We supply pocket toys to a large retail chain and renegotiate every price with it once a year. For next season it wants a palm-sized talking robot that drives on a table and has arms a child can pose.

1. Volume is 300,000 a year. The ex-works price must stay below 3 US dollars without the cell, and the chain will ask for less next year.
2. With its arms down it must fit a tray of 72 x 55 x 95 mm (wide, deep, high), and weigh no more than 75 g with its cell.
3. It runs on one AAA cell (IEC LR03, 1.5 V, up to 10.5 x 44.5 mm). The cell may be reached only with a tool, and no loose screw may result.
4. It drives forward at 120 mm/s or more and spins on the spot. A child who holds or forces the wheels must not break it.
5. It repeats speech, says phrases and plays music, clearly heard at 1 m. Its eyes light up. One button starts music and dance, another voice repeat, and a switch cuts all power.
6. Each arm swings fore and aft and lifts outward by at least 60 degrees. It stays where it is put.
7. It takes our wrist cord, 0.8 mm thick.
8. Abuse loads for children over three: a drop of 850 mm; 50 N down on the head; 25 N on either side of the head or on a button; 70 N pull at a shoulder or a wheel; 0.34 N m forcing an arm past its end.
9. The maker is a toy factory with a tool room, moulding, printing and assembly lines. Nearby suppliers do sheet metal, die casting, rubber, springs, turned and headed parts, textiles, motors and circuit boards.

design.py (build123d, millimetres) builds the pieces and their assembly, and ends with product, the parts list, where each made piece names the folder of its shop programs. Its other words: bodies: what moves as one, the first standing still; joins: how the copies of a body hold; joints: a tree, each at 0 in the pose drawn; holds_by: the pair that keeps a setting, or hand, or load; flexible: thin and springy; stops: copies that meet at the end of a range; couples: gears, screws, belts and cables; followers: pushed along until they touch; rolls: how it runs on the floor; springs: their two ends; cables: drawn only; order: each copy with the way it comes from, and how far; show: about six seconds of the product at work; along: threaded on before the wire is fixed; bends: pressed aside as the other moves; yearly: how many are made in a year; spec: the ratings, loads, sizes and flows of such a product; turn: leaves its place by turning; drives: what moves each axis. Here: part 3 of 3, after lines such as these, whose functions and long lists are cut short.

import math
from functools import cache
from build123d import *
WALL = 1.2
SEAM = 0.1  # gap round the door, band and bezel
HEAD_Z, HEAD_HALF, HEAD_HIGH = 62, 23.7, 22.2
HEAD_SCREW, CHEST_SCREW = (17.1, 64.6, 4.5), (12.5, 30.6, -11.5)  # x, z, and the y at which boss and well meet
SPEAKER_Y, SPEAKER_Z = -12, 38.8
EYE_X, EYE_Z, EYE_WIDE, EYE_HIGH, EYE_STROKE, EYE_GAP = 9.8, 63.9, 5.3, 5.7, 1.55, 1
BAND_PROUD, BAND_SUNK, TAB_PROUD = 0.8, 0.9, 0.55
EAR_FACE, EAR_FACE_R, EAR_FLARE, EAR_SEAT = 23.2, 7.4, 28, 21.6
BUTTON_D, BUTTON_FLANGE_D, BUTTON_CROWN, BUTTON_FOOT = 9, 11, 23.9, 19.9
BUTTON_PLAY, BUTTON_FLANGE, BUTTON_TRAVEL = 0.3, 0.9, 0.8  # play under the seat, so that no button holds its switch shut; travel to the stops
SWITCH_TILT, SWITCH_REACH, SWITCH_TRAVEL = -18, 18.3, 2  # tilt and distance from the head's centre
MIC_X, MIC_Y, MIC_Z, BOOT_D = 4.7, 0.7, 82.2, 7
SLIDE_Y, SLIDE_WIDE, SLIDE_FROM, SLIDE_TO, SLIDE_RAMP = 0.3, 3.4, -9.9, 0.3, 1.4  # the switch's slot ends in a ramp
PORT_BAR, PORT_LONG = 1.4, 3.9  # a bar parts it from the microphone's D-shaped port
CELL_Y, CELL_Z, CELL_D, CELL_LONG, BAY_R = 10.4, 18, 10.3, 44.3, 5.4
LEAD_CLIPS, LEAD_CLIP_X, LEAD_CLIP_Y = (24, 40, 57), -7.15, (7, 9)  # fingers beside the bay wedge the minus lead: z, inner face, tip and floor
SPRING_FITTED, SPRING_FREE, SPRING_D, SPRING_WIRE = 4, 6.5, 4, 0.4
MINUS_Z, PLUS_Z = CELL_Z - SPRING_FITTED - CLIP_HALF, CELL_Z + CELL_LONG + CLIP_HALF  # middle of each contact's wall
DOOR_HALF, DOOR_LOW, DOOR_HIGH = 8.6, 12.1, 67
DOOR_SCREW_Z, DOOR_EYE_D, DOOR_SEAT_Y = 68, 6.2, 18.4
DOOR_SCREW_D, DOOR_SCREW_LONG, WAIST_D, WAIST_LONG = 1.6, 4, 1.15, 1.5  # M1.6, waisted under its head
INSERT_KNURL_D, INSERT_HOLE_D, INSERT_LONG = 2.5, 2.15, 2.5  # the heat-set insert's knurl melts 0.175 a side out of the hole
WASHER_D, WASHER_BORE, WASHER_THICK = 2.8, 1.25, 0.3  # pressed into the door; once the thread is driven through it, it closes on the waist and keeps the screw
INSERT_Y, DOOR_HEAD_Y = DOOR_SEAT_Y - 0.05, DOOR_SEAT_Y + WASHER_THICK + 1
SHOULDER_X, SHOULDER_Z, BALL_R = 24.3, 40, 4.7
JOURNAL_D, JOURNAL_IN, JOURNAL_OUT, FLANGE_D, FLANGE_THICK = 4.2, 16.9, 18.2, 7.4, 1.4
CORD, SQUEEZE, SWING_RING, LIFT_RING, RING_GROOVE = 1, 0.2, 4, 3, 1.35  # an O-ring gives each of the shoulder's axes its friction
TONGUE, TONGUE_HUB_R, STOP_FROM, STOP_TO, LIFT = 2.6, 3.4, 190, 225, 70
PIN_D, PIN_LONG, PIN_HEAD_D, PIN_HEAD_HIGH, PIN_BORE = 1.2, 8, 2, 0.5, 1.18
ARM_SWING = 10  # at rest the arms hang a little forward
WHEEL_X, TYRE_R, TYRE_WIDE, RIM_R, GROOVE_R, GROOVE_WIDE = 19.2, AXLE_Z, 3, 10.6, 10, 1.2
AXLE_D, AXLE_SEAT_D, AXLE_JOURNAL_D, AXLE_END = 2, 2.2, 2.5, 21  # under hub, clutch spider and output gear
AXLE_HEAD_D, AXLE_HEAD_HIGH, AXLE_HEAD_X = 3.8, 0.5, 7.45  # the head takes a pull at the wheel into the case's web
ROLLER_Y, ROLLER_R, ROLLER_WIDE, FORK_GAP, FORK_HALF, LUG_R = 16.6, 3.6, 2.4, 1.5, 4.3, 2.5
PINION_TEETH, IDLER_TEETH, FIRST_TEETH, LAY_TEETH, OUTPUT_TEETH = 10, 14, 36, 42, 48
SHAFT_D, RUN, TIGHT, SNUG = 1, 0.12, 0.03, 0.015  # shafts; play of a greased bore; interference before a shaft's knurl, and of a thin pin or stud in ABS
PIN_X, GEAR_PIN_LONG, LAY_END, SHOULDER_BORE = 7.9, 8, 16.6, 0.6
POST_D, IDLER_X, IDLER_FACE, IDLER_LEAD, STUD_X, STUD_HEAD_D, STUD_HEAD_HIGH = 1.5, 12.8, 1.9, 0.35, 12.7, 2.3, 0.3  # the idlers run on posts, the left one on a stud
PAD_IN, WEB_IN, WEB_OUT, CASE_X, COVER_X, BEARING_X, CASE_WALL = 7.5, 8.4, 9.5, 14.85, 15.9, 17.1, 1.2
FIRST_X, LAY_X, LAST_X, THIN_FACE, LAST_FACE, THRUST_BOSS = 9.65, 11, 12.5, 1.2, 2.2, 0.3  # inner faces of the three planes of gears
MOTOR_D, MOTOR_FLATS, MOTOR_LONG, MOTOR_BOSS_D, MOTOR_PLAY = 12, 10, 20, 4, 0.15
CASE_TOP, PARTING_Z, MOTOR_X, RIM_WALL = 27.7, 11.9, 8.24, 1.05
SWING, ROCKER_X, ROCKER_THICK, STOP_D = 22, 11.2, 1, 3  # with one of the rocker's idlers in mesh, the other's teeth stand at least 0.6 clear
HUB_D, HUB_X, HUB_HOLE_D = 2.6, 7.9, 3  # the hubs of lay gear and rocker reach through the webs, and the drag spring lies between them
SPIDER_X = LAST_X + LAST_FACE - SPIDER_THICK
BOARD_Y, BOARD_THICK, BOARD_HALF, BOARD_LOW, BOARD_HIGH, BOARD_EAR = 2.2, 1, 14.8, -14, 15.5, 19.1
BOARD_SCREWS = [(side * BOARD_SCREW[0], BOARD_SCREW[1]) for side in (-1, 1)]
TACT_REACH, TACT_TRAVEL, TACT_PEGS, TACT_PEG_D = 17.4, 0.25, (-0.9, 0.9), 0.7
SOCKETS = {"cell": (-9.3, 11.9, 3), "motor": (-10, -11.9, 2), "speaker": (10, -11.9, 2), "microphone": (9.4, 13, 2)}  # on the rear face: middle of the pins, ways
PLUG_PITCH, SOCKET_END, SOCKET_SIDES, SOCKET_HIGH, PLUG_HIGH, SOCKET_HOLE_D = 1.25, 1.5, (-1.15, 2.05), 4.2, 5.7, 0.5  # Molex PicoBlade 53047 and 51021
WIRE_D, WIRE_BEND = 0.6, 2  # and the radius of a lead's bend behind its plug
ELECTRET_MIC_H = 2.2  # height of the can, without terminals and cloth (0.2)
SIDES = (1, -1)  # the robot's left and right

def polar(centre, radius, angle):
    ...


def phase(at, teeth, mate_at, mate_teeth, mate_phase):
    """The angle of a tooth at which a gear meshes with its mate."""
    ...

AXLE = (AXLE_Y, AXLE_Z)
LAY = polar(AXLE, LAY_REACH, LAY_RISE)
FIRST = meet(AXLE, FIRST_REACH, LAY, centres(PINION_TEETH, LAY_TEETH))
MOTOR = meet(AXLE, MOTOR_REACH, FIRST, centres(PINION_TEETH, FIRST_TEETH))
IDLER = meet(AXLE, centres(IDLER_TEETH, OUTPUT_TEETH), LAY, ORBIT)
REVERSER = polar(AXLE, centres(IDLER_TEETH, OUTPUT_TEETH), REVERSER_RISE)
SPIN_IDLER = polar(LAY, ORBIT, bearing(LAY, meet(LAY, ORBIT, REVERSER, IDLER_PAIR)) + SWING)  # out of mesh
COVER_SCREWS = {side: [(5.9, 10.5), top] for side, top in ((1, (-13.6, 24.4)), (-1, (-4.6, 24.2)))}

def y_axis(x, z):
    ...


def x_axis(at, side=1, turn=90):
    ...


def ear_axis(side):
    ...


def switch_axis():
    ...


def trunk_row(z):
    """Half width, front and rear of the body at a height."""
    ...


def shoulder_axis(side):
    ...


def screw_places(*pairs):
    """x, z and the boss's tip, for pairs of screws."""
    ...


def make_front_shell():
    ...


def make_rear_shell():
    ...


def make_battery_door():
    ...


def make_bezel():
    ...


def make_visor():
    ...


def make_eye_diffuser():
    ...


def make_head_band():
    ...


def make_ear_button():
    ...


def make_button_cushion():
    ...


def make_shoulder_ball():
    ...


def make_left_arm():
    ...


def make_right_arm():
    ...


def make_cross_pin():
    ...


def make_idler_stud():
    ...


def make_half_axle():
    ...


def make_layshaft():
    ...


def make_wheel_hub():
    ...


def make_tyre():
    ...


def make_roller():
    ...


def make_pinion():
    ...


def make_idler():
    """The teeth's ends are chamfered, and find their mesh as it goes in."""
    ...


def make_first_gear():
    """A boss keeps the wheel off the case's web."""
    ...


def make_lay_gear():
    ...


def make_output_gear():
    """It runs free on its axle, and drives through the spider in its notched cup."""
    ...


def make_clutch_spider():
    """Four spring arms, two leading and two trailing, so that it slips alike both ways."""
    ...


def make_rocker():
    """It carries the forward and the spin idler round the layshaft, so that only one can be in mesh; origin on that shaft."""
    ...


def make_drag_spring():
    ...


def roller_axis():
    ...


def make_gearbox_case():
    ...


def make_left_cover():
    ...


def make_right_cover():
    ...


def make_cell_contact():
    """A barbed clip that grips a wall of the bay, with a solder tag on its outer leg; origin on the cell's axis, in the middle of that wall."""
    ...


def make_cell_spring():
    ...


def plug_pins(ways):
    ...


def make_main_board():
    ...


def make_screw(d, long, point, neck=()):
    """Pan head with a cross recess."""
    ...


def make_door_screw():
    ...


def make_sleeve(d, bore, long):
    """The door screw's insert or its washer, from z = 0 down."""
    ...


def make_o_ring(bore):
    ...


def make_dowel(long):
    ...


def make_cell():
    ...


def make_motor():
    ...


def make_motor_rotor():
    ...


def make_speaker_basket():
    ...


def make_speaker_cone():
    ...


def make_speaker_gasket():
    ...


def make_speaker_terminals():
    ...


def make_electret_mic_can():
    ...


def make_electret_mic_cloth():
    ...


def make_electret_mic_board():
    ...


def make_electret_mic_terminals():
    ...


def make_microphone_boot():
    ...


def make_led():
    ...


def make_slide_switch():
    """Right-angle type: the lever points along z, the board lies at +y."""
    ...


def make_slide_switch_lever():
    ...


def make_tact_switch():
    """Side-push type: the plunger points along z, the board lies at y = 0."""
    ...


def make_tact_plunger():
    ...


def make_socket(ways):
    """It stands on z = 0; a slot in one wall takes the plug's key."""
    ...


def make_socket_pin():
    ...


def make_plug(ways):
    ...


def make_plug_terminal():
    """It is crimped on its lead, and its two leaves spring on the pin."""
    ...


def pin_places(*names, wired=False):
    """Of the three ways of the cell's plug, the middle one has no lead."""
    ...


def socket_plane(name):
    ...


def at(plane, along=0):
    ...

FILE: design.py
def lead(colour, *points):
    """A stranded wire through these points of the frame, which ends square to the board."""
    spots = [Vector(p) for p in points]
    steps = [Vector(), *[(b - a) / (b - a).length ** 2 for a, b in zip(spots, spots[1:])], Vector()]
    ways = [*[before + after for before, after in zip(steps, steps[1:-1])], Vector(0, -1, 0)]  # tangent to the arc through each point's neighbours
    return {"d": WIRE_D, "finish": colour + " plastic", "through": [["frame", list(p), list(way.normalized())] for p, way in zip(spots, ways)]}


def to_plug(name, way, side, turn=180):
    """The last points of a lead, which comes from this side (90 is above) and bends into the plug's first (-1) or last (1) place along x."""
    x, z, ways = SOCKETS[name]
    mouth = Plane((x + way * plug_pins(ways)[-1], BOARD_Y + BOARD_THICK + PLUG_HIGH, HEAD_Z + z), x_dir=Vector(1, 0, 0).rotate(Axis.Y, -side), z_dir=(0, 1, 0))
    bend = [polar((WIRE_BEND, 0), WIRE_BEND, 180 - angle) for angle in range(turn, -1, -45)]
    return [mouth.from_local_coords((across, 0, along)) for across, along in bend]


if __name__ == "__main__":
    home = Location()
    idler_phase = phase(IDLER, IDLER_TEETH, AXLE, OUTPUT_TEETH, 0)
    lay_phase = phase(LAY, PINION_TEETH, IDLER, IDLER_TEETH, idler_phase)
    first_phase = phase(FIRST, PINION_TEETH, LAY, LAY_TEETH, lay_phase)
    motor_phase = phase(MOTOR, PINION_TEETH, FIRST, FIRST_TEETH, first_phase)
    reverser_phase = phase(REVERSER, IDLER_TEETH, AXLE, OUTPUT_TEETH, 0)
    spin_phase = phase(SPIN_IDLER, IDLER_TEETH, LAY, PINION_TEETH, lay_phase)
    swing_ring, lift_ring = make_o_ring(SWING_RING), make_o_ring(LIFT_RING)
    shoulders = {side: Pos(side * SHOULDER_X, 0, SHOULDER_Z) * Rot(-ARM_SWING, 0, 0) for side in SIDES}
    on_face = Plane.XZ.offset(-BOARD_Y)
    on_seat = at(Plane.XZ, -SPEAKER_Y) * Pos(0, SPEAKER_Z) * Rot(0, 0, 180)
    in_socket = Pos(MIC_X, MIC_Y, MIC_Z - ELECTRET_MIC_H - 0.4)
    tacts = [at(ear_axis(side), TACT_REACH) * Rot(0, 0, 90 - 90 * side) * Pos(0, BOARD_Y, 0) for side in SIDES]
    pin, screw, button, ball, pinion, idler = make_cross_pin(), make_screw(1.7, 6, (0.15, 1.36)), make_ear_button(), make_shoulder_ball(), make_pinion(), make_idler()
    output, spider, axle, hub, tyre, cushion = make_output_gear(), make_clutch_spider(), make_half_axle(), make_wheel_hub(), make_tyre(), make_button_cushion()
    contact, led, tact, plunger = make_cell_contact(), make_led(), make_tact_switch(), make_tact_plunger()
    socket, socket_pin, plug, terminal = make_socket(2), make_socket_pin(), make_plug(2), make_plug_terminal()
    two_ways = [name for name, (_, _, ways) in SOCKETS.items() if ways == 2]
    pairs = [at(socket_plane(name)) for name in two_ways]
    assembly = Compound(children=[
        home * make_front_shell(),  # Front shell-1
        home * make_rear_shell(),  # Rear shell-1
        home * make_battery_door(),  # Battery door-1
        home * make_bezel(),  # Bezel-1
        home * make_visor(),  # Visor-1
        home * make_eye_diffuser(),  # Eye diffuser-1
        home * make_head_band(),  # Head band-1
        *[at(ear_axis(side)) * button for side in SIDES],  # Ear button
        *[at(ear_axis(side), BUTTON_FOOT) * cushion for side in SIDES],  # Button cushion
        *[shoulders[side] * Rot(0, 0, 90 - 90 * side) * ball for side in SIDES],  # Shoulder ball
        *[at(shoulder_axis(side), (JOURNAL_IN + JOURNAL_OUT) / 2) * swing_ring for side in SIDES],  # Swing O-ring
        *[shoulders[side] * at(y_axis(0, 0), TONGUE / 2 + 1.5 * SEAM - (CORD - SQUEEZE) / 2) * lift_ring for side in SIDES],  # Lift O-ring
        shoulders[1] * make_left_arm(),  # Left arm-1
        shoulders[-1] * make_right_arm(),  # Right arm-1
        *[shoulders[side] * at(Plane.XZ, BALL_R - PIN_HEAD_HIGH) * pin for side in SIDES],  # Cross pin
        at(roller_axis(), FORK_HALF - PIN_HEAD_HIGH) * pin,  # Cross pin-3
        at(roller_axis()) * make_roller(),  # Roller-1
        *[at(x_axis(AXLE, side), WHEEL_X) * hub for side in SIDES],  # Wheel hub
        *[at(x_axis(AXLE, side), WHEEL_X) * tyre for side in SIDES],  # Tyre
        home * make_gearbox_case(),  # Gearbox case-1
        home * make_left_cover(),  # Left gearbox cover-1
        home * make_right_cover(),  # Right gearbox cover-1
        at(x_axis(MOTOR, 1, 0), MOTOR_X) * make_motor(),  # Motor-1
        at(x_axis(MOTOR, 1, 0), MOTOR_X) * make_motor_rotor(),  # Motor rotor-1
        at(x_axis(MOTOR, 1, motor_phase), WEB_OUT) * pinion,  # Pinion-1
        at(x_axis(LAY, -1, lay_phase), LAST_X) * pinion,  # Pinion-2
        at(x_axis(FIRST, 1, first_phase), FIRST_X) * make_first_gear(),  # First gear-1
        at(x_axis(LAY, 1, lay_phase), LAY_X) * make_lay_gear(),  # Lay gear-1
        at(x_axis(LAY), -LAY_END) * make_layshaft(),  # Layshaft-1
        at(x_axis(LAY), -HUB_X) * make_drag_spring(),  # Drag spring-1
        Pos(0, *LAY) * make_rocker(),  # Rocker-1
        *[at(x_axis(IDLER, side, idler_phase), IDLER_X) * idler for side in SIDES],  # Idler
        at(x_axis(REVERSER, -1, reverser_phase), IDLER_X) * idler,  # Idler-3
        at(x_axis(SPIN_IDLER, -1, spin_phase), IDLER_X) * idler,  # Idler-4
        *[at(x_axis(AXLE, side, 0), LAST_X) * output for side in SIDES],  # Output gear
        *[at(x_axis(AXLE, side, 0), SPIDER_X) * spider for side in SIDES],  # Clutch spider
        *[at(x_axis(AXLE, side), AXLE_HEAD_X) * axle for side in SIDES],  # Half axle
        at(x_axis(FIRST), PIN_X) * make_dowel(GEAR_PIN_LONG),  # Gear pin-1
        at(x_axis(IDLER, -1), -STUD_X) * make_idler_stud(),  # Idler stud-1
        *[at(x_axis(place, side), COVER_X) * screw for side in SIDES for place in COVER_SCREWS[side]],  # Screw
        *[at(y_axis(x, HEAD_Z + z), BOARD_Y + BOARD_THICK) * screw for x, z in BOARD_SCREWS],  # Screw
        *[at(y_axis(x, z), y + WALL) * screw for x, z, y in screw_places(HEAD_SCREW, CHEST_SCREW)],  # Screw
        at(y_axis(0, DOOR_SCREW_Z), DOOR_HEAD_Y) * make_door_screw(),  # Door screw-1
        at(y_axis(0, DOOR_SCREW_Z), INSERT_Y) * make_sleeve(INSERT_HOLE_D + TIGHT, DOOR_SCREW_D, INSERT_LONG),  # Door insert-1
        at(y_axis(0, DOOR_SCREW_Z), DOOR_SEAT_Y + WASHER_THICK) * make_sleeve(WASHER_D, WASHER_BORE, WASHER_THICK),  # Retaining washer-1
        Pos(0, CELL_Y, CELL_Z) * make_cell(),  # Cell-1
        *[Pos(0, CELL_Y, z) * Rot(0, turn, 0) * contact for z, turn in ((MINUS_Z, 180), (PLUS_Z, 0))],  # Cell contact
        Pos(0, CELL_Y, CELL_Z - SPRING_FITTED) * make_cell_spring(),  # Cell spring-1
        at(on_face, -BOARD_THICK) * Pos(0, HEAD_Z) * make_main_board(),  # Main board-1
        *[at(on_face) * Pos(side * EYE_X, EYE_Z) * Rot(0, 0, 90) * led for side in SIDES],  # Eye LED
        at(switch_axis(), SWITCH_REACH) * make_slide_switch(),  # Power switch-1
        at(switch_axis(), SWITCH_REACH) * Pos(SWITCH_TRAVEL / 2, 0) * make_slide_switch_lever(),  # Power switch lever-1
        *[place * tact for place in tacts],  # Tact switch
        *[place * plunger for place in tacts],  # Tact switch plunger
        *[place * socket for place in pairs],  # Socket
        *[place * socket_pin for place in pin_places(*two_ways)],  # Socket pin
        *[place * plug for place in pairs],  # Plug
        *[place * terminal for place in pin_places(*two_ways)],  # Plug terminal
        at(socket_plane("cell")) * make_socket(3),  # Cell socket-1
        *[place * socket_pin for place in pin_places("cell")],  # Cell socket pin
        at(socket_plane("cell")) * make_plug(3),  # Cell plug-1
        *[place * terminal for place in pin_places("cell", wired=True)],  # Cell plug terminal
        on_seat * make_speaker_basket(),  # Speaker-1
        on_seat * make_speaker_cone(),  # Speaker cone-1
        on_seat * make_speaker_gasket(),  # Speaker gasket-1
        on_seat * make_speaker_terminals(),  # Speaker terminals-1
        in_socket * make_electret_mic_can(),  # Microphone-1
        in_socket * make_electret_mic_cloth(),  # Microphone cloth-1
        in_socket * make_electret_mic_board(),  # Microphone back-1
        in_socket * make_electret_mic_terminals(),  # Microphone terminals-1
        in_socket * make_microphone_boot(),  # Microphone boot-1
    ])

PINK, GREY, WHITE = "#f7c4ee plastic", "#74787e plastic", "white plastic"
X, Y, Z = [1, 0, 0], [0, 1, 0], [0, 0, 1]
HANDS = {1: ("left", 1), -1: ("right", 2)}
MOTOR_NAME = "small brushed DC motor N30, 10 x 12 x 20, 1.5 V, 10000 rpm, knurled shaft, with 100 nF suppression capacitor"
SWITCH_NAME, TACT_NAME = "slide switch SPDT, 8.6 x 4.4, right angle, 0.5 A", "tactile switch 4.6 x 2.8, side push, surface mount with two pegs, 1.6 N"
SPEAKER_NAME, MIC_NAME = "small loudspeaker 20 x 4, 8 ohm, 0.5 W", "electret microphone capsule 6 x 2.2, solder pads, -42 dB"
SOCKET_NAMES = {ways: f"PicoBlade header 53047-0{ways}10, {ways} ways, 1.25 mm, keyed, 1 A" for ways in (2, 3)}
PLUG_NAMES = {ways: f"PicoBlade plug 51021-0{ways}00 with crimp terminals, {ways} ways, keyed, 1 A" for ways in (2, 3)}
CONNECTORS = {  # the socket and its pins; the plug and its terminals
    **{name: ([f"Socket-{n}", *[f"Socket pin-{k}" for k in (2 * n - 1, 2 * n)]], [f"Plug-{n}", *[f"Plug terminal-{k}" for k in (2 * n - 1, 2 * n)]]) for n, name in enumerate(("motor", "speaker", "microphone"), 1)},
    "cell": (["Cell socket-1", *[f"Cell socket pin-{k}" for k in (1, 2, 3)]], ["Cell plug-1", "Cell plug terminal-1", "Cell plug terminal-2"]),
}
RATIO = FIRST_TEETH * LAY_TEETH * OUTPUT_TEETH / PINION_TEETH**3


def made(folder, material, finish):
    return {"folder": folder, "material": material, "finish": finish}


def spindle(name, place, x, on="frame"):
    return {"name": name, "type": "hinge", "on": on, "moves": name, "at": [x, *place], "axis": X}


def mesh(follows, teeth, drive, drive_teeth, *between):
    return {"follows": follows, "drive": drive, "ratio": -drive_teeth / teeth, "between": list(between)}


def put(copies, way=None, travel=10):
    step = {"put": [copies] if isinstance(copies, str) else copies}
    return {**step, "from": list(way), "travel": travel} if way else step


def out(side):
    return [side, 0, 0]


def along_pin(way):
    """Along a shoulder's pin, to the rear (1) or the front (-1)."""
    return [0, *polar((0, 0), way, -ARM_SWING)]


def hand_joints(side):
    hand, n = HANDS[side]
    shoulder, ear = [side * SHOULDER_X, 0, SHOULDER_Z], ear_axis(side)
    press = {"type": "slide", "on": "frame", "at": list(ear.offset(BUTTON_FOOT).origin), "axis": list(-ear.z_dir)}
    return [
        {"name": f"{hand} shoulder swing", "type": "hinge", "on": "frame", "moves": f"{hand} shoulder", "at": shoulder, "axis": out(-1), "holds_by": [f"Swing O-ring-{n}", "Front shell-1"]},
        {"name": f"{hand} shoulder lift", "type": "hinge", "on": f"{hand} shoulder", "moves": f"{hand} arm", "at": shoulder, "axis": along_pin(-side), "range": [0, LIFT], "holds_by": [f"Lift O-ring-{n}", f"Shoulder ball-{n}"]},
        {"name": f"{hand} ear button", "moves": f"{hand} button", "range": [-BUTTON_PLAY, BUTTON_TRAVEL], **press},
        {"name": f"{hand} plunger", "moves": f"{hand} plunger", "range": [0, TACT_TRAVEL], **press},
    ]


def wheel_joints(side):
    """The gears turn the output gear, and that takes its wheel along by the clutch."""
    hand, n = HANDS[side]
    clutch = {**spindle(f"{hand} clutch", AXLE, side * SPIDER_X, f"{hand} output gear"), "moves": f"{hand} wheel", "holds_by": [f"Clutch spider-{n}", f"Output gear-{n}"]}
    return [{**spindle(f"{hand} wheel", AXLE, side * LAST_X), "moves": f"{hand} output gear"}, clutch]


def side_groups(side):
    hand, n = HANDS[side]
    return [
        {"group": f"{hand} button", "steps": [put(f"Ear button-{n}"), put(f"Button cushion-{n}", -ear_axis(side).z_dir, 5)]},
        {"group": f"{hand} wheel", "steps": [put(f"Wheel hub-{n}"), put(f"Tyre-{n}", out(-side), 6)]},
        {"group": f"{hand} tongue", "steps": [put(f"{hand.title()} arm-1"), put(f"Lift O-ring-{n}", along_pin(1), 5)]},
        {"group": f"{hand} arm", "steps": [put(f"Shoulder ball-{n}"), put(f"Swing O-ring-{n}", out(-side), 5), put(f"@{hand} tongue", out(side), 12), put(f"Cross pin-{n}", along_pin(-1))]},
    ]


def axle_step(side):
    return {"put": [f"Half axle-{HANDS[side][1]}"], "path": [[-side * (AXLE_END - PAD_IN + 0.2), 0, 0], [0, 0, 20]]}


def plug_step(name, travel=10):
    return put(CONNECTORS[name][1], Y, travel)


def motor_lead(colour, way):
    y, z = MOTOR
    return lead(colour, (MOTOR_X - MOTOR_LONG - 1.1, y + 1.4 * way, z + 3.8), (-14.1 - 0.3 * way, y - 2.5 + 0.6 * way, z + 5.4), (-13.2 - 0.2 * way, y - 3.2 + 0.4 * way, 27.4), (-10.2, y - 2.6 + 0.5 * way, 28.3),
                (-7.8 - 0.4 * way, -10.5, 28.8), (-7.8 - 0.5 * way, -4.5, 32), (-9.2 + 0.5 * way, -0.5 + 0.7 * way, 41), (-9.8 + 0.6 * way, 4, 45.3), *to_plug("motor", way, -90))


def speaker_lead(colour, way):
    return lead(colour, (way, SPEAKER_Y + 3.3, SPEAKER_Z + 6.15), (2.5 + way, -5.5, 44.6), (8 + 0.7 * way, -0.5, 44.6), (9.8 + 0.6 * way, 4, 45.4), *to_plug("speaker", way, -90))


def microphone_lead(colour, way):
    foot = MIC_Z - ELECTRET_MIC_H - 0.6
    return lead(colour, (MIC_X + 1.1 * way, MIC_Y, foot), (MIC_X + 1.1 * way + 0.6, 3.5, foot - 0.5), *to_plug("microphone", way, 135))


def cell_lead(colour, way, *start):
    """Both leads hang in a loop in the back of the head."""
    loop = [(-9.7, 9.6, 60), (-10, 10, 56.3), (-10.3, 10.6, 54.7), (-11, 12, 54), (-11.7, 13.4, 54.7), (-12, 14, 56.3), (-11.4, 13, 65)]
    return lead(colour, *start, *[(a + 0.35 * way, b + 0.2 * way, c) for a, b, c in loop], *to_plug("cell", way, -90, 90))


product = {
    "name": "Pocket voice toy robot",
    "yearly": 300000,
    "pieces": {
        "Front shell": made("front_shell", "ABS", PINK),
        "Rear shell": made("rear_shell", "ABS", PINK),
        "Battery door": made("battery_door", "ABS", PINK),
        "Bezel": made("bezel", "ABS", GREY),
        "Visor": made("visor", "ABS", "#08080a plastic"),
        "Eye diffuser": made("eye_diffuser", "PS", "#7fd8ff plastic"),
        "Head band": made("head_band", "ABS", GREY),
        "Ear button": made("ear_button", "ABS", PINK),
        "Button cushion": made("button_cushion", "silicone", "grey rubber"),
        "Shoulder ball": made("shoulder_ball", "ABS", PINK),
        "Left arm": made("left_arm", "polycarbonate (PC)", PINK),
        "Right arm": made("right_arm", "polycarbonate (PC)", PINK),
        "Cross pin": made("cross_pin", "cold-heading steel C10C", "nickel"),
        "Roller": made("roller", "acetal (POM)", PINK),
        "Wheel hub": made("wheel_hub", "ABS", PINK),
        "Tyre": made("tyre", "rubber NR", "black rubber"),
        "Gearbox case": made("gearbox_case", "ABS", PINK),
        "Left gearbox cover": made("left_cover", "ABS", PINK),
        "Right gearbox cover": made("right_cover", "ABS", PINK),
        "Pinion": made("pinion", "PA6", WHITE),
        "First gear": made("first_gear", "PA6", WHITE),
        "Lay gear": made("lay_gear", "acetal (POM)", WHITE),
        "Idler": made("idler", "PA6", WHITE),
        "Output gear": made("output_gear", "acetal (POM)", WHITE),
        "Clutch spider": {**made("clutch_spider", "acetal (POM)", WHITE), "flexible": True},
        "Rocker": made("rocker", "acetal (POM)", WHITE),
        "Drag spring": made("drag_spring", "stainless steel 304", "stainless steel"),
        "Layshaft": made("layshaft", "cold-heading steel C10C", "nickel"),
        "Idler stud": made("idler_stud", "cold-heading steel C10C", "nickel"),
        "Half axle": made("half_axle", "cold-heading steel C10C", "nickel"),
        "Cell contact": {**made("cell_contact", "phosphor bronze", "nickel"), "flexible": True},
        "Cell spring": made("cell_spring", "spring steel", "nickel"),
        "Main board": made("main_board", "FR4", "green"),
        "Motor": {"bought": MOTOR_NAME, "material": "steel", "finish": "zinc steel", "grams": 5.2},
        "Motor rotor": {"bought": MOTOR_NAME, "material": "steel", "finish": "copper", "grams": 1.8},
        "Gear pin": {"bought": "ISO2338 1x8"},
        "Screw": {"bought": "TAPPING 1.7x6"},
        "Door screw": {"bought": "captive pan head screw M1.6 x 4, cross recess, waisted", "material": "zinc steel", "finish": "zinc steel", "grams": 0.11, "threads": [{"male": True, "d": DOOR_SCREW_D, "pitch": 0.35, "from": [0, 0, -WAIST_LONG], "to": [0, 0, -DOOR_SCREW_LONG]}]},
        "Door insert": {"bought": f"heat-set insert M1.6 x {INSERT_LONG}, knurl {INSERT_KNURL_D}, for a {INSERT_HOLE_D} hole", "material": "brass", "finish": "brass", "grams": 0.04, "threads": [{"male": False, "d": DOOR_SCREW_D, "pitch": 0.35, "from": [0, 0, 0], "to": [0, 0, -INSERT_LONG]}]},
        "Retaining washer": {"bought": f"retaining washer for M1.6, {WASHER_D} x {WASHER_BORE} x {WASHER_THICK}", "material": "pa6", "finish": WHITE, "grams": 0.002, "flexible": True},
        "Swing O-ring": {"bought": f"ORING {SWING_RING}x{CORD}", "material": "silicone"},  # 50 Shore A, greased: about 9 mN m
        "Lift O-ring": {"bought": f"ORING {LIFT_RING}x{CORD}", "material": "silicone"},  # 50 Shore A, dry: 3 N on the fork's cheek at a radius of 2, about 6 mN m
        "Cell": {"bought": "CELL AAA", "grams": 11.5},
        "Eye LED": {"bought": "LED 3", "finish": "#4fb8ff plastic"},
        "Power switch": {"bought": SWITCH_NAME, "material": "zinc steel", "finish": "zinc steel", "grams": 0.37},
        "Power switch lever": {"bought": SWITCH_NAME, "material": "pom", "finish": "black plastic", "grams": 0.04},
        "Tact switch": {"bought": TACT_NAME, "material": "pa6", "finish": "zinc steel", "grams": 0.06},
        "Tact switch plunger": {"bought": TACT_NAME, "material": "pom", "finish": "black plastic", "grams": 0.01},
        "Socket": {"bought": SOCKET_NAMES[2], "material": "pa6", "finish": WHITE, "grams": 0.04},
        "Socket pin": {"bought": SOCKET_NAMES[2], "material": "brass", "finish": "tin", "grams": 0.006},
        "Plug": {"bought": PLUG_NAMES[2], "material": "pa6", "finish": WHITE, "grams": 0.03},
        "Plug terminal": {"bought": PLUG_NAMES[2], "material": "phosphor bronze", "finish": "tin", "grams": 0.008, "flexible": True},
        "Cell socket": {"bought": SOCKET_NAMES[3], "material": "pa6", "finish": WHITE, "grams": 0.05},
        "Cell socket pin": {"bought": SOCKET_NAMES[3], "material": "brass", "finish": "tin", "grams": 0.006},
        "Cell plug": {"bought": PLUG_NAMES[3], "material": "pa6", "finish": WHITE, "grams": 0.04},
        "Cell plug terminal": {"bought": PLUG_NAMES[3], "material": "phosphor bronze", "finish": "tin", "grams": 0.008, "flexible": True},
        "Speaker": {"bought": SPEAKER_NAME, "material": "zinc steel", "finish": "zinc steel", "grams": 2.4},
        "Speaker cone": {"bought": SPEAKER_NAME, "material": "paper or polyester film", "finish": "black", "grams": 0.08, "flexible": True},
        "Speaker gasket": {"bought": SPEAKER_NAME, "material": "grey board", "finish": "grey", "grams": 0.04},
        "Speaker terminals": {"bought": SPEAKER_NAME, "material": "epoxy board with solder pads", "finish": "green", "grams": 0.01},
        "Microphone": {"bought": MIC_NAME, "material": "aluminium", "finish": "aluminium", "grams": 0.132},
        "Microphone cloth": {"bought": MIC_NAME, "material": "polyester cloth", "finish": "black", "grams": 0.001},
        "Microphone back": {"bought": MIC_NAME, "material": "glass epoxy board", "finish": "green", "grams": 0.066},
        "Microphone terminals": {"bought": MIC_NAME, "material": "tinned copper", "finish": "tin", "grams": 0.004},
        "Microphone boot": {"bought": "rubber boot for 6 mm microphone capsule", "material": "silicone", "finish": "black rubber", "grams": 0.04},
    },
    "bodies": {
        "frame": ["Front shell-1"],
        **{f"{hand} wheel": [f"{piece}-{n}" for piece in ("Half axle", "Clutch spider", "Wheel hub", "Tyre")] for hand, n in HANDS.values()},
        **{f"{hand} output gear": [f"Output gear-{n}"] for hand, n in HANDS.values()},
        **{f"{hand} shoulder": [f"Shoulder ball-{n}", f"Cross pin-{n}", f"Swing O-ring-{n}"] for hand, n in HANDS.values()},
        **{f"{hand} arm": [f"{hand.title()} arm-1", f"Lift O-ring-{n}"] for hand, n in HANDS.values()},
        **{f"{hand} button": [f"Ear button-{n}", f"Button cushion-{n}"] for hand, n in HANDS.values()},
        **{f"{hand} plunger": [f"Tact switch plunger-{n}"] for hand, n in HANDS.values()},
        "rotor": ["Motor rotor-1", "Pinion-1"],
        "first gear": ["First gear-1"],
        "layshaft": ["Layshaft-1", "Lay gear-1", "Pinion-2"],
        "left idler": ["Idler-1"],
        "rocker": ["Rocker-1"],
        "forward idler": ["Idler-2"],
        "spin idler": ["Idler-4"],
        "reversing idler": ["Idler-3"],
        "roller": ["Roller-1"],
        "switch lever": ["Power switch lever-1"],
    },
    # Pins, stud, shafts and axles are knurled where plastic is pressed on, and drawn plain. The gear pin is smooth, and lies between shoulders.
    # Tyres and swing rings are stretched on, and the contacts are held by their barbs as much as by their legs
    "joins": [
        *[[f"{piece}-{n}", f"Half axle-{n}", "press"] for piece in ("Clutch spider", "Wheel hub") for n in (1, 2)],
        *[[f"Button cushion-{n}", f"Ear button-{n}", "press"] for n in (1, 2)],
        *[[f"Tyre-{n}", f"Wheel hub-{n}", "press"] for n in (1, 2)],
        *[[f"Cross pin-{n}", f"Shoulder ball-{n}", "press"] for n in (1, 2)],
        *[[f"Swing O-ring-{n}", f"Shoulder ball-{n}", "press"] for n in (1, 2)],
        *[[copy, "Gearbox case-1", "press"] for copy in ("Cross pin-3", "Gear pin-1")],
        *[[copy, "Layshaft-1", "press"] for copy in ("Lay gear-1", "Pinion-2")],
        *[[f"{piece}-{n}", "Main board-1", "solder"] for piece in ("Eye LED", "Tact switch") for n in (1, 2)],
        *[[f"Cell contact-{n}", "Rear shell-1", "clamp"] for n in (1, 2)],
        *[[copy, "Main board-1", "solder"] for socket, _ in CONNECTORS.values() for copy in socket[1:]],
        *[[plug[0], socket[0], "press"] for socket, plug in CONNECTORS.values()],  # the housings' friction lock
        ["Retaining washer-1", "Battery door-1", "press"],
        ["Pinion-1", "Motor rotor-1", "press"],
        ["Idler stud-1", "Left gearbox cover-1", "press"],
        ["Power switch-1", "Main board-1", "solder"],
        ["Cell spring-1", "Cell contact-1", "solder"],
        ["Door insert-1", "Rear shell-1", "press"],  # melted in with a hot tip, and drawn plain at the knurl's root
        ["Eye diffuser-1", "Visor-1", "glue"],
        ["Visor-1", "Front shell-1", "glue"],
        ["Bezel-1", "Front shell-1", "glue"],
        ["Speaker gasket-1", "Front shell-1", "glue"],
        ["Microphone-1", "Microphone boot-1", "press"],
        ["Microphone boot-1", "Head band-1", "press"],
    ],
    "joints": [
        *wheel_joints(1),
        *wheel_joints(-1),
        spindle("roller", (ROLLER_Y, ROLLER_R), 0),
        spindle("rotor", MOTOR, MOTOR_X),
        spindle("first gear", FIRST, LAY_X),
        spindle("layshaft", LAY, 0),
        spindle("left idler", IDLER, LAST_X + 1),
        spindle("reversing idler", REVERSER, -LAST_X - 1),
        # The drag spring presses the rocker on the layshaft's right pinion, which takes it along. Forward, its one idler drives the output gear: both wheels run alike.
        # Reversed, it swings over and its other idler drives the reversing idler: the right wheel still runs forward, the left one back, and the robot spins.
        # When a hand forces the wheels against the gears, the clutches slip.
        {**spindle("rocker", LAY, -ROCKER_X), "range": [-SWING, 0], "holds_by": ["Rocker-1", "Pinion-2"]},
        spindle("forward idler", IDLER, -LAST_X - 1, "rocker"),
        spindle("spin idler", SPIN_IDLER, -LAST_X - 1, "rocker"),
        *hand_joints(1),
        *hand_joints(-1),
        {"name": "power switch", "type": "slide", "on": "frame", "moves": "switch lever", "at": list(switch_axis().offset(SWITCH_REACH + 2).origin), "axis": list(-switch_axis().x_dir), "range": [0, SWITCH_TRAVEL], "holds_by": ["Power switch lever-1", "Power switch-1"]},
    ],
    "stops": [
        *[{"joint": f"{hand} shoulder lift", "at": end, "between": [f"{hand.title()} arm-1", f"Shoulder ball-{n}"]} for hand, n in HANDS.values() for end in (0, LIFT)],
        *[{"joint": f"{hand} ear button", "at": end, "between": [f"Ear button-{n}", stop]} for hand, n in HANDS.values() for end, stop in ((-BUTTON_PLAY, "Head band-1"), (BUTTON_TRAVEL, "Front shell-1"))],
        *[{"joint": "rocker", "at": end, "between": ["Rocker-1", "Gearbox case-1"]} for end in (-SWING, 0)],
    ],
    # The couples are those of forward running. The rocker's idlers also roll on their pinion as it swings, and in a spin Idler-4 drives Idler-3
    "couples": [
        mesh("left idler", IDLER_TEETH, "left wheel", OUTPUT_TEETH, "Idler-1", "Output gear-1"),
        mesh("layshaft", PINION_TEETH, "left idler", IDLER_TEETH, "Lay gear-1", "Idler-1"),
        mesh("first gear", PINION_TEETH, "layshaft", LAY_TEETH, "First gear-1", "Lay gear-1"),
        mesh("rotor", PINION_TEETH, "first gear", FIRST_TEETH, "Pinion-1", "First gear-1"),
        mesh("forward idler", IDLER_TEETH, "layshaft", PINION_TEETH, "Idler-2", "Pinion-2"),
        mesh("spin idler", IDLER_TEETH, "layshaft", PINION_TEETH, "Idler-4", "Pinion-2"),
        mesh("right wheel", OUTPUT_TEETH, "forward idler", IDLER_TEETH, "Output gear-2", "Idler-2"),
        mesh("reversing idler", IDLER_TEETH, "right wheel", OUTPUT_TEETH, "Idler-3", "Output gear-2"),
    ],
    "followers": [{"joint": f"{hand} plunger", "between": [f"Tact switch plunger-{n}", f"Button cushion-{n}"], "toward": -1} for hand, n in HANDS.values()],
    "bends": [[f"{soft}-{n}", f"{hard}-{n}"] for soft, hard in (("Clutch spider", "Output gear"), ("Button cushion", "Tact switch plunger")) for n in (1, 2)],
    "springs": [{"copy": "Drag spring-1", "from": ["layshaft", [HUB_X, *LAY]], "to": ["rocker", [-HUB_X, *LAY]]}],
    "rolls": {"along": [0, -1, 0], "wheels": [["left wheel", "Tyre-1"], ["right wheel", "Tyre-2"], ["roller", "Roller-1"]], "driven_by": "left wheel"},
    # The motor gives 0.08 mN m running and 0.4 at stall; the gears and the rocker's drag leave 60% of it. That is for both wheels together, and stands on the left one
    "drives": [{"joint": "left wheel", "by": ["Motor-1", "Motor rotor-1"], "rated": round(0.00008 * RATIO * 0.6, 4), "peak": round(0.0004 * RATIO * 0.6, 3), "speed": round(8000 * 6 / RATIO)}],
    # Rails: 1.5 V, 0.5 A from the AAA cell through the resettable fuse F1 and the power switch, which stops everything; 3.3 V, 0.1 A from the step-up converter U1.
    # Motor: bridge Q1 to Q4 on 1.5 V, by the motor pair. Speaker: transistor Q5 on 1.5 V, by the speaker pair. Microphone: input of the voice
    # controller U2 through the amplifier U4, by the microphone pair. Eye LEDs and ear switches sit on the board. No lead crosses a joint. Each pair is soldered
    # to its part beforehand and ends in a keyed plug on the board's rear face; the cell's pair has 30 mm of slack, and is plugged with the rear shell beside it
    "cables": [
        cell_lead("red", -1, (0, 5.3, PLUS_Z + 1.1), (-2.5, 4.6, PLUS_Z + 1.6), (-7, 5.4, PLUS_Z + 2), (-9.6, 8.1, PLUS_Z + 0.4)),
        cell_lead("black", 1, (0, 5.3, MINUS_Z - 1.1), (-3, 5.6, MINUS_Z - 1.4), (-6, 6.2, MINUS_Z - 0.2), (-6.7, 8, 18), *[(LEAD_CLIP_X + 0.4, LEAD_CLIP_Y[1] - 0.6, z) for z in LEAD_CLIPS], (-6.75, 8.3, 58), (-6.5, 6.2, 61.6), (-7.2, 6.7, 63.7), (-8.7, 8.7, 63.5)),
        motor_lead("red", -1),
        motor_lead("blue", 1),
        speaker_lead("yellow", -1),
        speaker_lead("red", 1),
        microphone_lead("red", -1),
        microphone_lead("black", 1),
    ],

    "order": [
        *side_groups(1),
        *side_groups(-1),
        {"group": "motor", "steps": [put(["Motor-1", "Motor rotor-1"]), put("Pinion-1", X)]},
        {"group": "layshaft", "steps": [put("Layshaft-1"), put("Lay gear-1", X), put("Drag spring-1", out(-1), 26)]},
        {"group": "left cover", "steps": [put("Left gearbox cover-1"), put("Idler-1", out(-1)), put("Idler stud-1", out(-1))]},
        {"group": "drive", "steps": [
            put("Gearbox case-1"), axle_step(1), axle_step(-1), put("Gear pin-1", X), put("@motor", out(-1), 30), put("First gear-1", X), put("@layshaft", X, 35),
            put("Output gear-1", X, 13), put("Clutch spider-1", X), put("@left cover", X), put(["Screw-1", "Screw-2"], X),
            put("Rocker-1", out(-1)), put("Pinion-2", out(-1)), put("Output gear-2", out(-1), 13), put("Clutch spider-2", out(-1)), *[put(f"Idler-{n}", out(-1)) for n in (2, 3, 4)],
            put("Right gearbox cover-1", out(-1)), put(["Screw-3", "Screw-4"], out(-1)),
            put("@left wheel", X), put("@right wheel", out(-1)), put("Roller-1", [0, 0, -1]), put("Cross pin-3", X, 15)]},
        {"group": "board", "steps": [
            put("Main board-1"), put(["Tact switch-1", "Tact switch plunger-1"], [0, -1, 0]), put(["Tact switch-2", "Tact switch plunger-2"], [0, -1, 0]),
            put(["Power switch-1", "Power switch lever-1"], [0, -1, 0]), put(["Eye LED-1", "Eye LED-2"], [0, -1, 0]), *[put(socket, Y) for socket, _ in CONNECTORS.values()]]},
        {"group": "microphone", "steps": [put("Microphone boot-1"), put([f"Microphone{part}-1" for part in ("", " cloth", " back", " terminals")], [0, 0, -1])]},
        {"group": "crown", "steps": [
            put("Head band-1"), put("@microphone", [0, 0, -1]), put("@left button", -ear_axis(1).z_dir, 6), put("@right button", -ear_axis(-1).z_dir, 6),
            {"put": ["@board"], "path": [list(switch_axis().z_dir * -10), [0, 25, 0]]}, plug_step("microphone", 6)]},
        {"group": "door", "steps": [put("Battery door-1"), put("Retaining washer-1", [0, -1, 0])]},
        {"group": "face", "steps": [put("Visor-1"), put("Eye diffuser-1", Y, 15)]},
        {"group": "minus contact", "steps": [put("Cell contact-1"), put("Cell spring-1", Z)]},
        {"group": "back", "steps": [put("Rear shell-1"), put("Door insert-1", Y), put("@minus contact", Y, 20), put("Cell contact-2", Y, 20)]},
        put("Front shell-1"), put("Bezel-1", [0, -1, 0], 15), put("@face", [0, -1, 0], 15),
        put([f"Speaker{part}-1" for part in ("", " cone", " gasket", " terminals")], Y, 20), put("@crown", Y, 25), put(["Screw-5", "Screw-6"], Y),
        plug_step("speaker"), put("@drive", Y, 30), plug_step("motor"), put("@left arm", Y, 20), put("@right arm", Y, 20),
        plug_step("cell"), put("@back", Y, 35), put([f"Screw-{n}" for n in range(7, 11)], Y, 40), put("Cell-1", Y, 22),
        {**put("@door", Y, 20), "turn": {"at": [0, trunk_row(DOOR_LOW)[2], DOOR_LOW], "axis": out(-1), "angle": 20}}, put("Door screw-1", Y),
    ],
    "show": [
        {"light": True, "seconds": 0.5},
        {"move": {"left ear button": BUTTON_TRAVEL}, "seconds": 0.3},
        {"move": {"left ear button": 0, "left shoulder swing": 60, "right shoulder swing": 60, "left shoulder lift": 20, "right shoulder lift": 20}, "seconds": 1},
        {"move": {"left wheel": 360}, "seconds": 1.5},
        {"move": {"left shoulder swing": 130, "right shoulder swing": 20, "left shoulder lift": 45, "right shoulder lift": 65}, "seconds": 1.2},
        {"move": {"left wheel": 720}, "seconds": 1.5},
    ],
    "spec": {
        "size": [65, 50, 85], "grams": 53 + 11.5, "volts": 1.5, "use": "toy", "drop_mm": 850,
        "loads": [  # a child leans on the head, squeezes an ear, pulls at a shoulder and at a wheel, and forces an arm against its stop
            {"on": "Head band-1", "newtons": 50, "way": [0, 0, -1], "at": [SLIDE_TO + PORT_BAR / 2, 0, HEAD_Z + HEAD_HIGH + BAND_PROUD]},
            {"on": "Head band-1", "newtons": 25, "way": list(-ear_axis(1).z_dir), "at": list(ear_axis(1).from_local_coords((BUTTON_D / 2 + 2, 0, EAR_FACE)))},
            {"on": "Ear button-1", "newtons": 25, "way": list(-ear_axis(1).z_dir), "at": list(ear_axis(1).offset(BUTTON_CROWN).origin)},
            {"on": "Shoulder ball-1", "newtons": 70, "way": X, "at": [SHOULDER_X, 0, SHOULDER_Z]},
            {"on": "Wheel hub-2", "newtons": 70, "way": out(-1), "at": [-WHEEL_X, *AXLE]},
            {"joint": "left shoulder lift", "newton_metres": 0.34},
        ],
    },
}
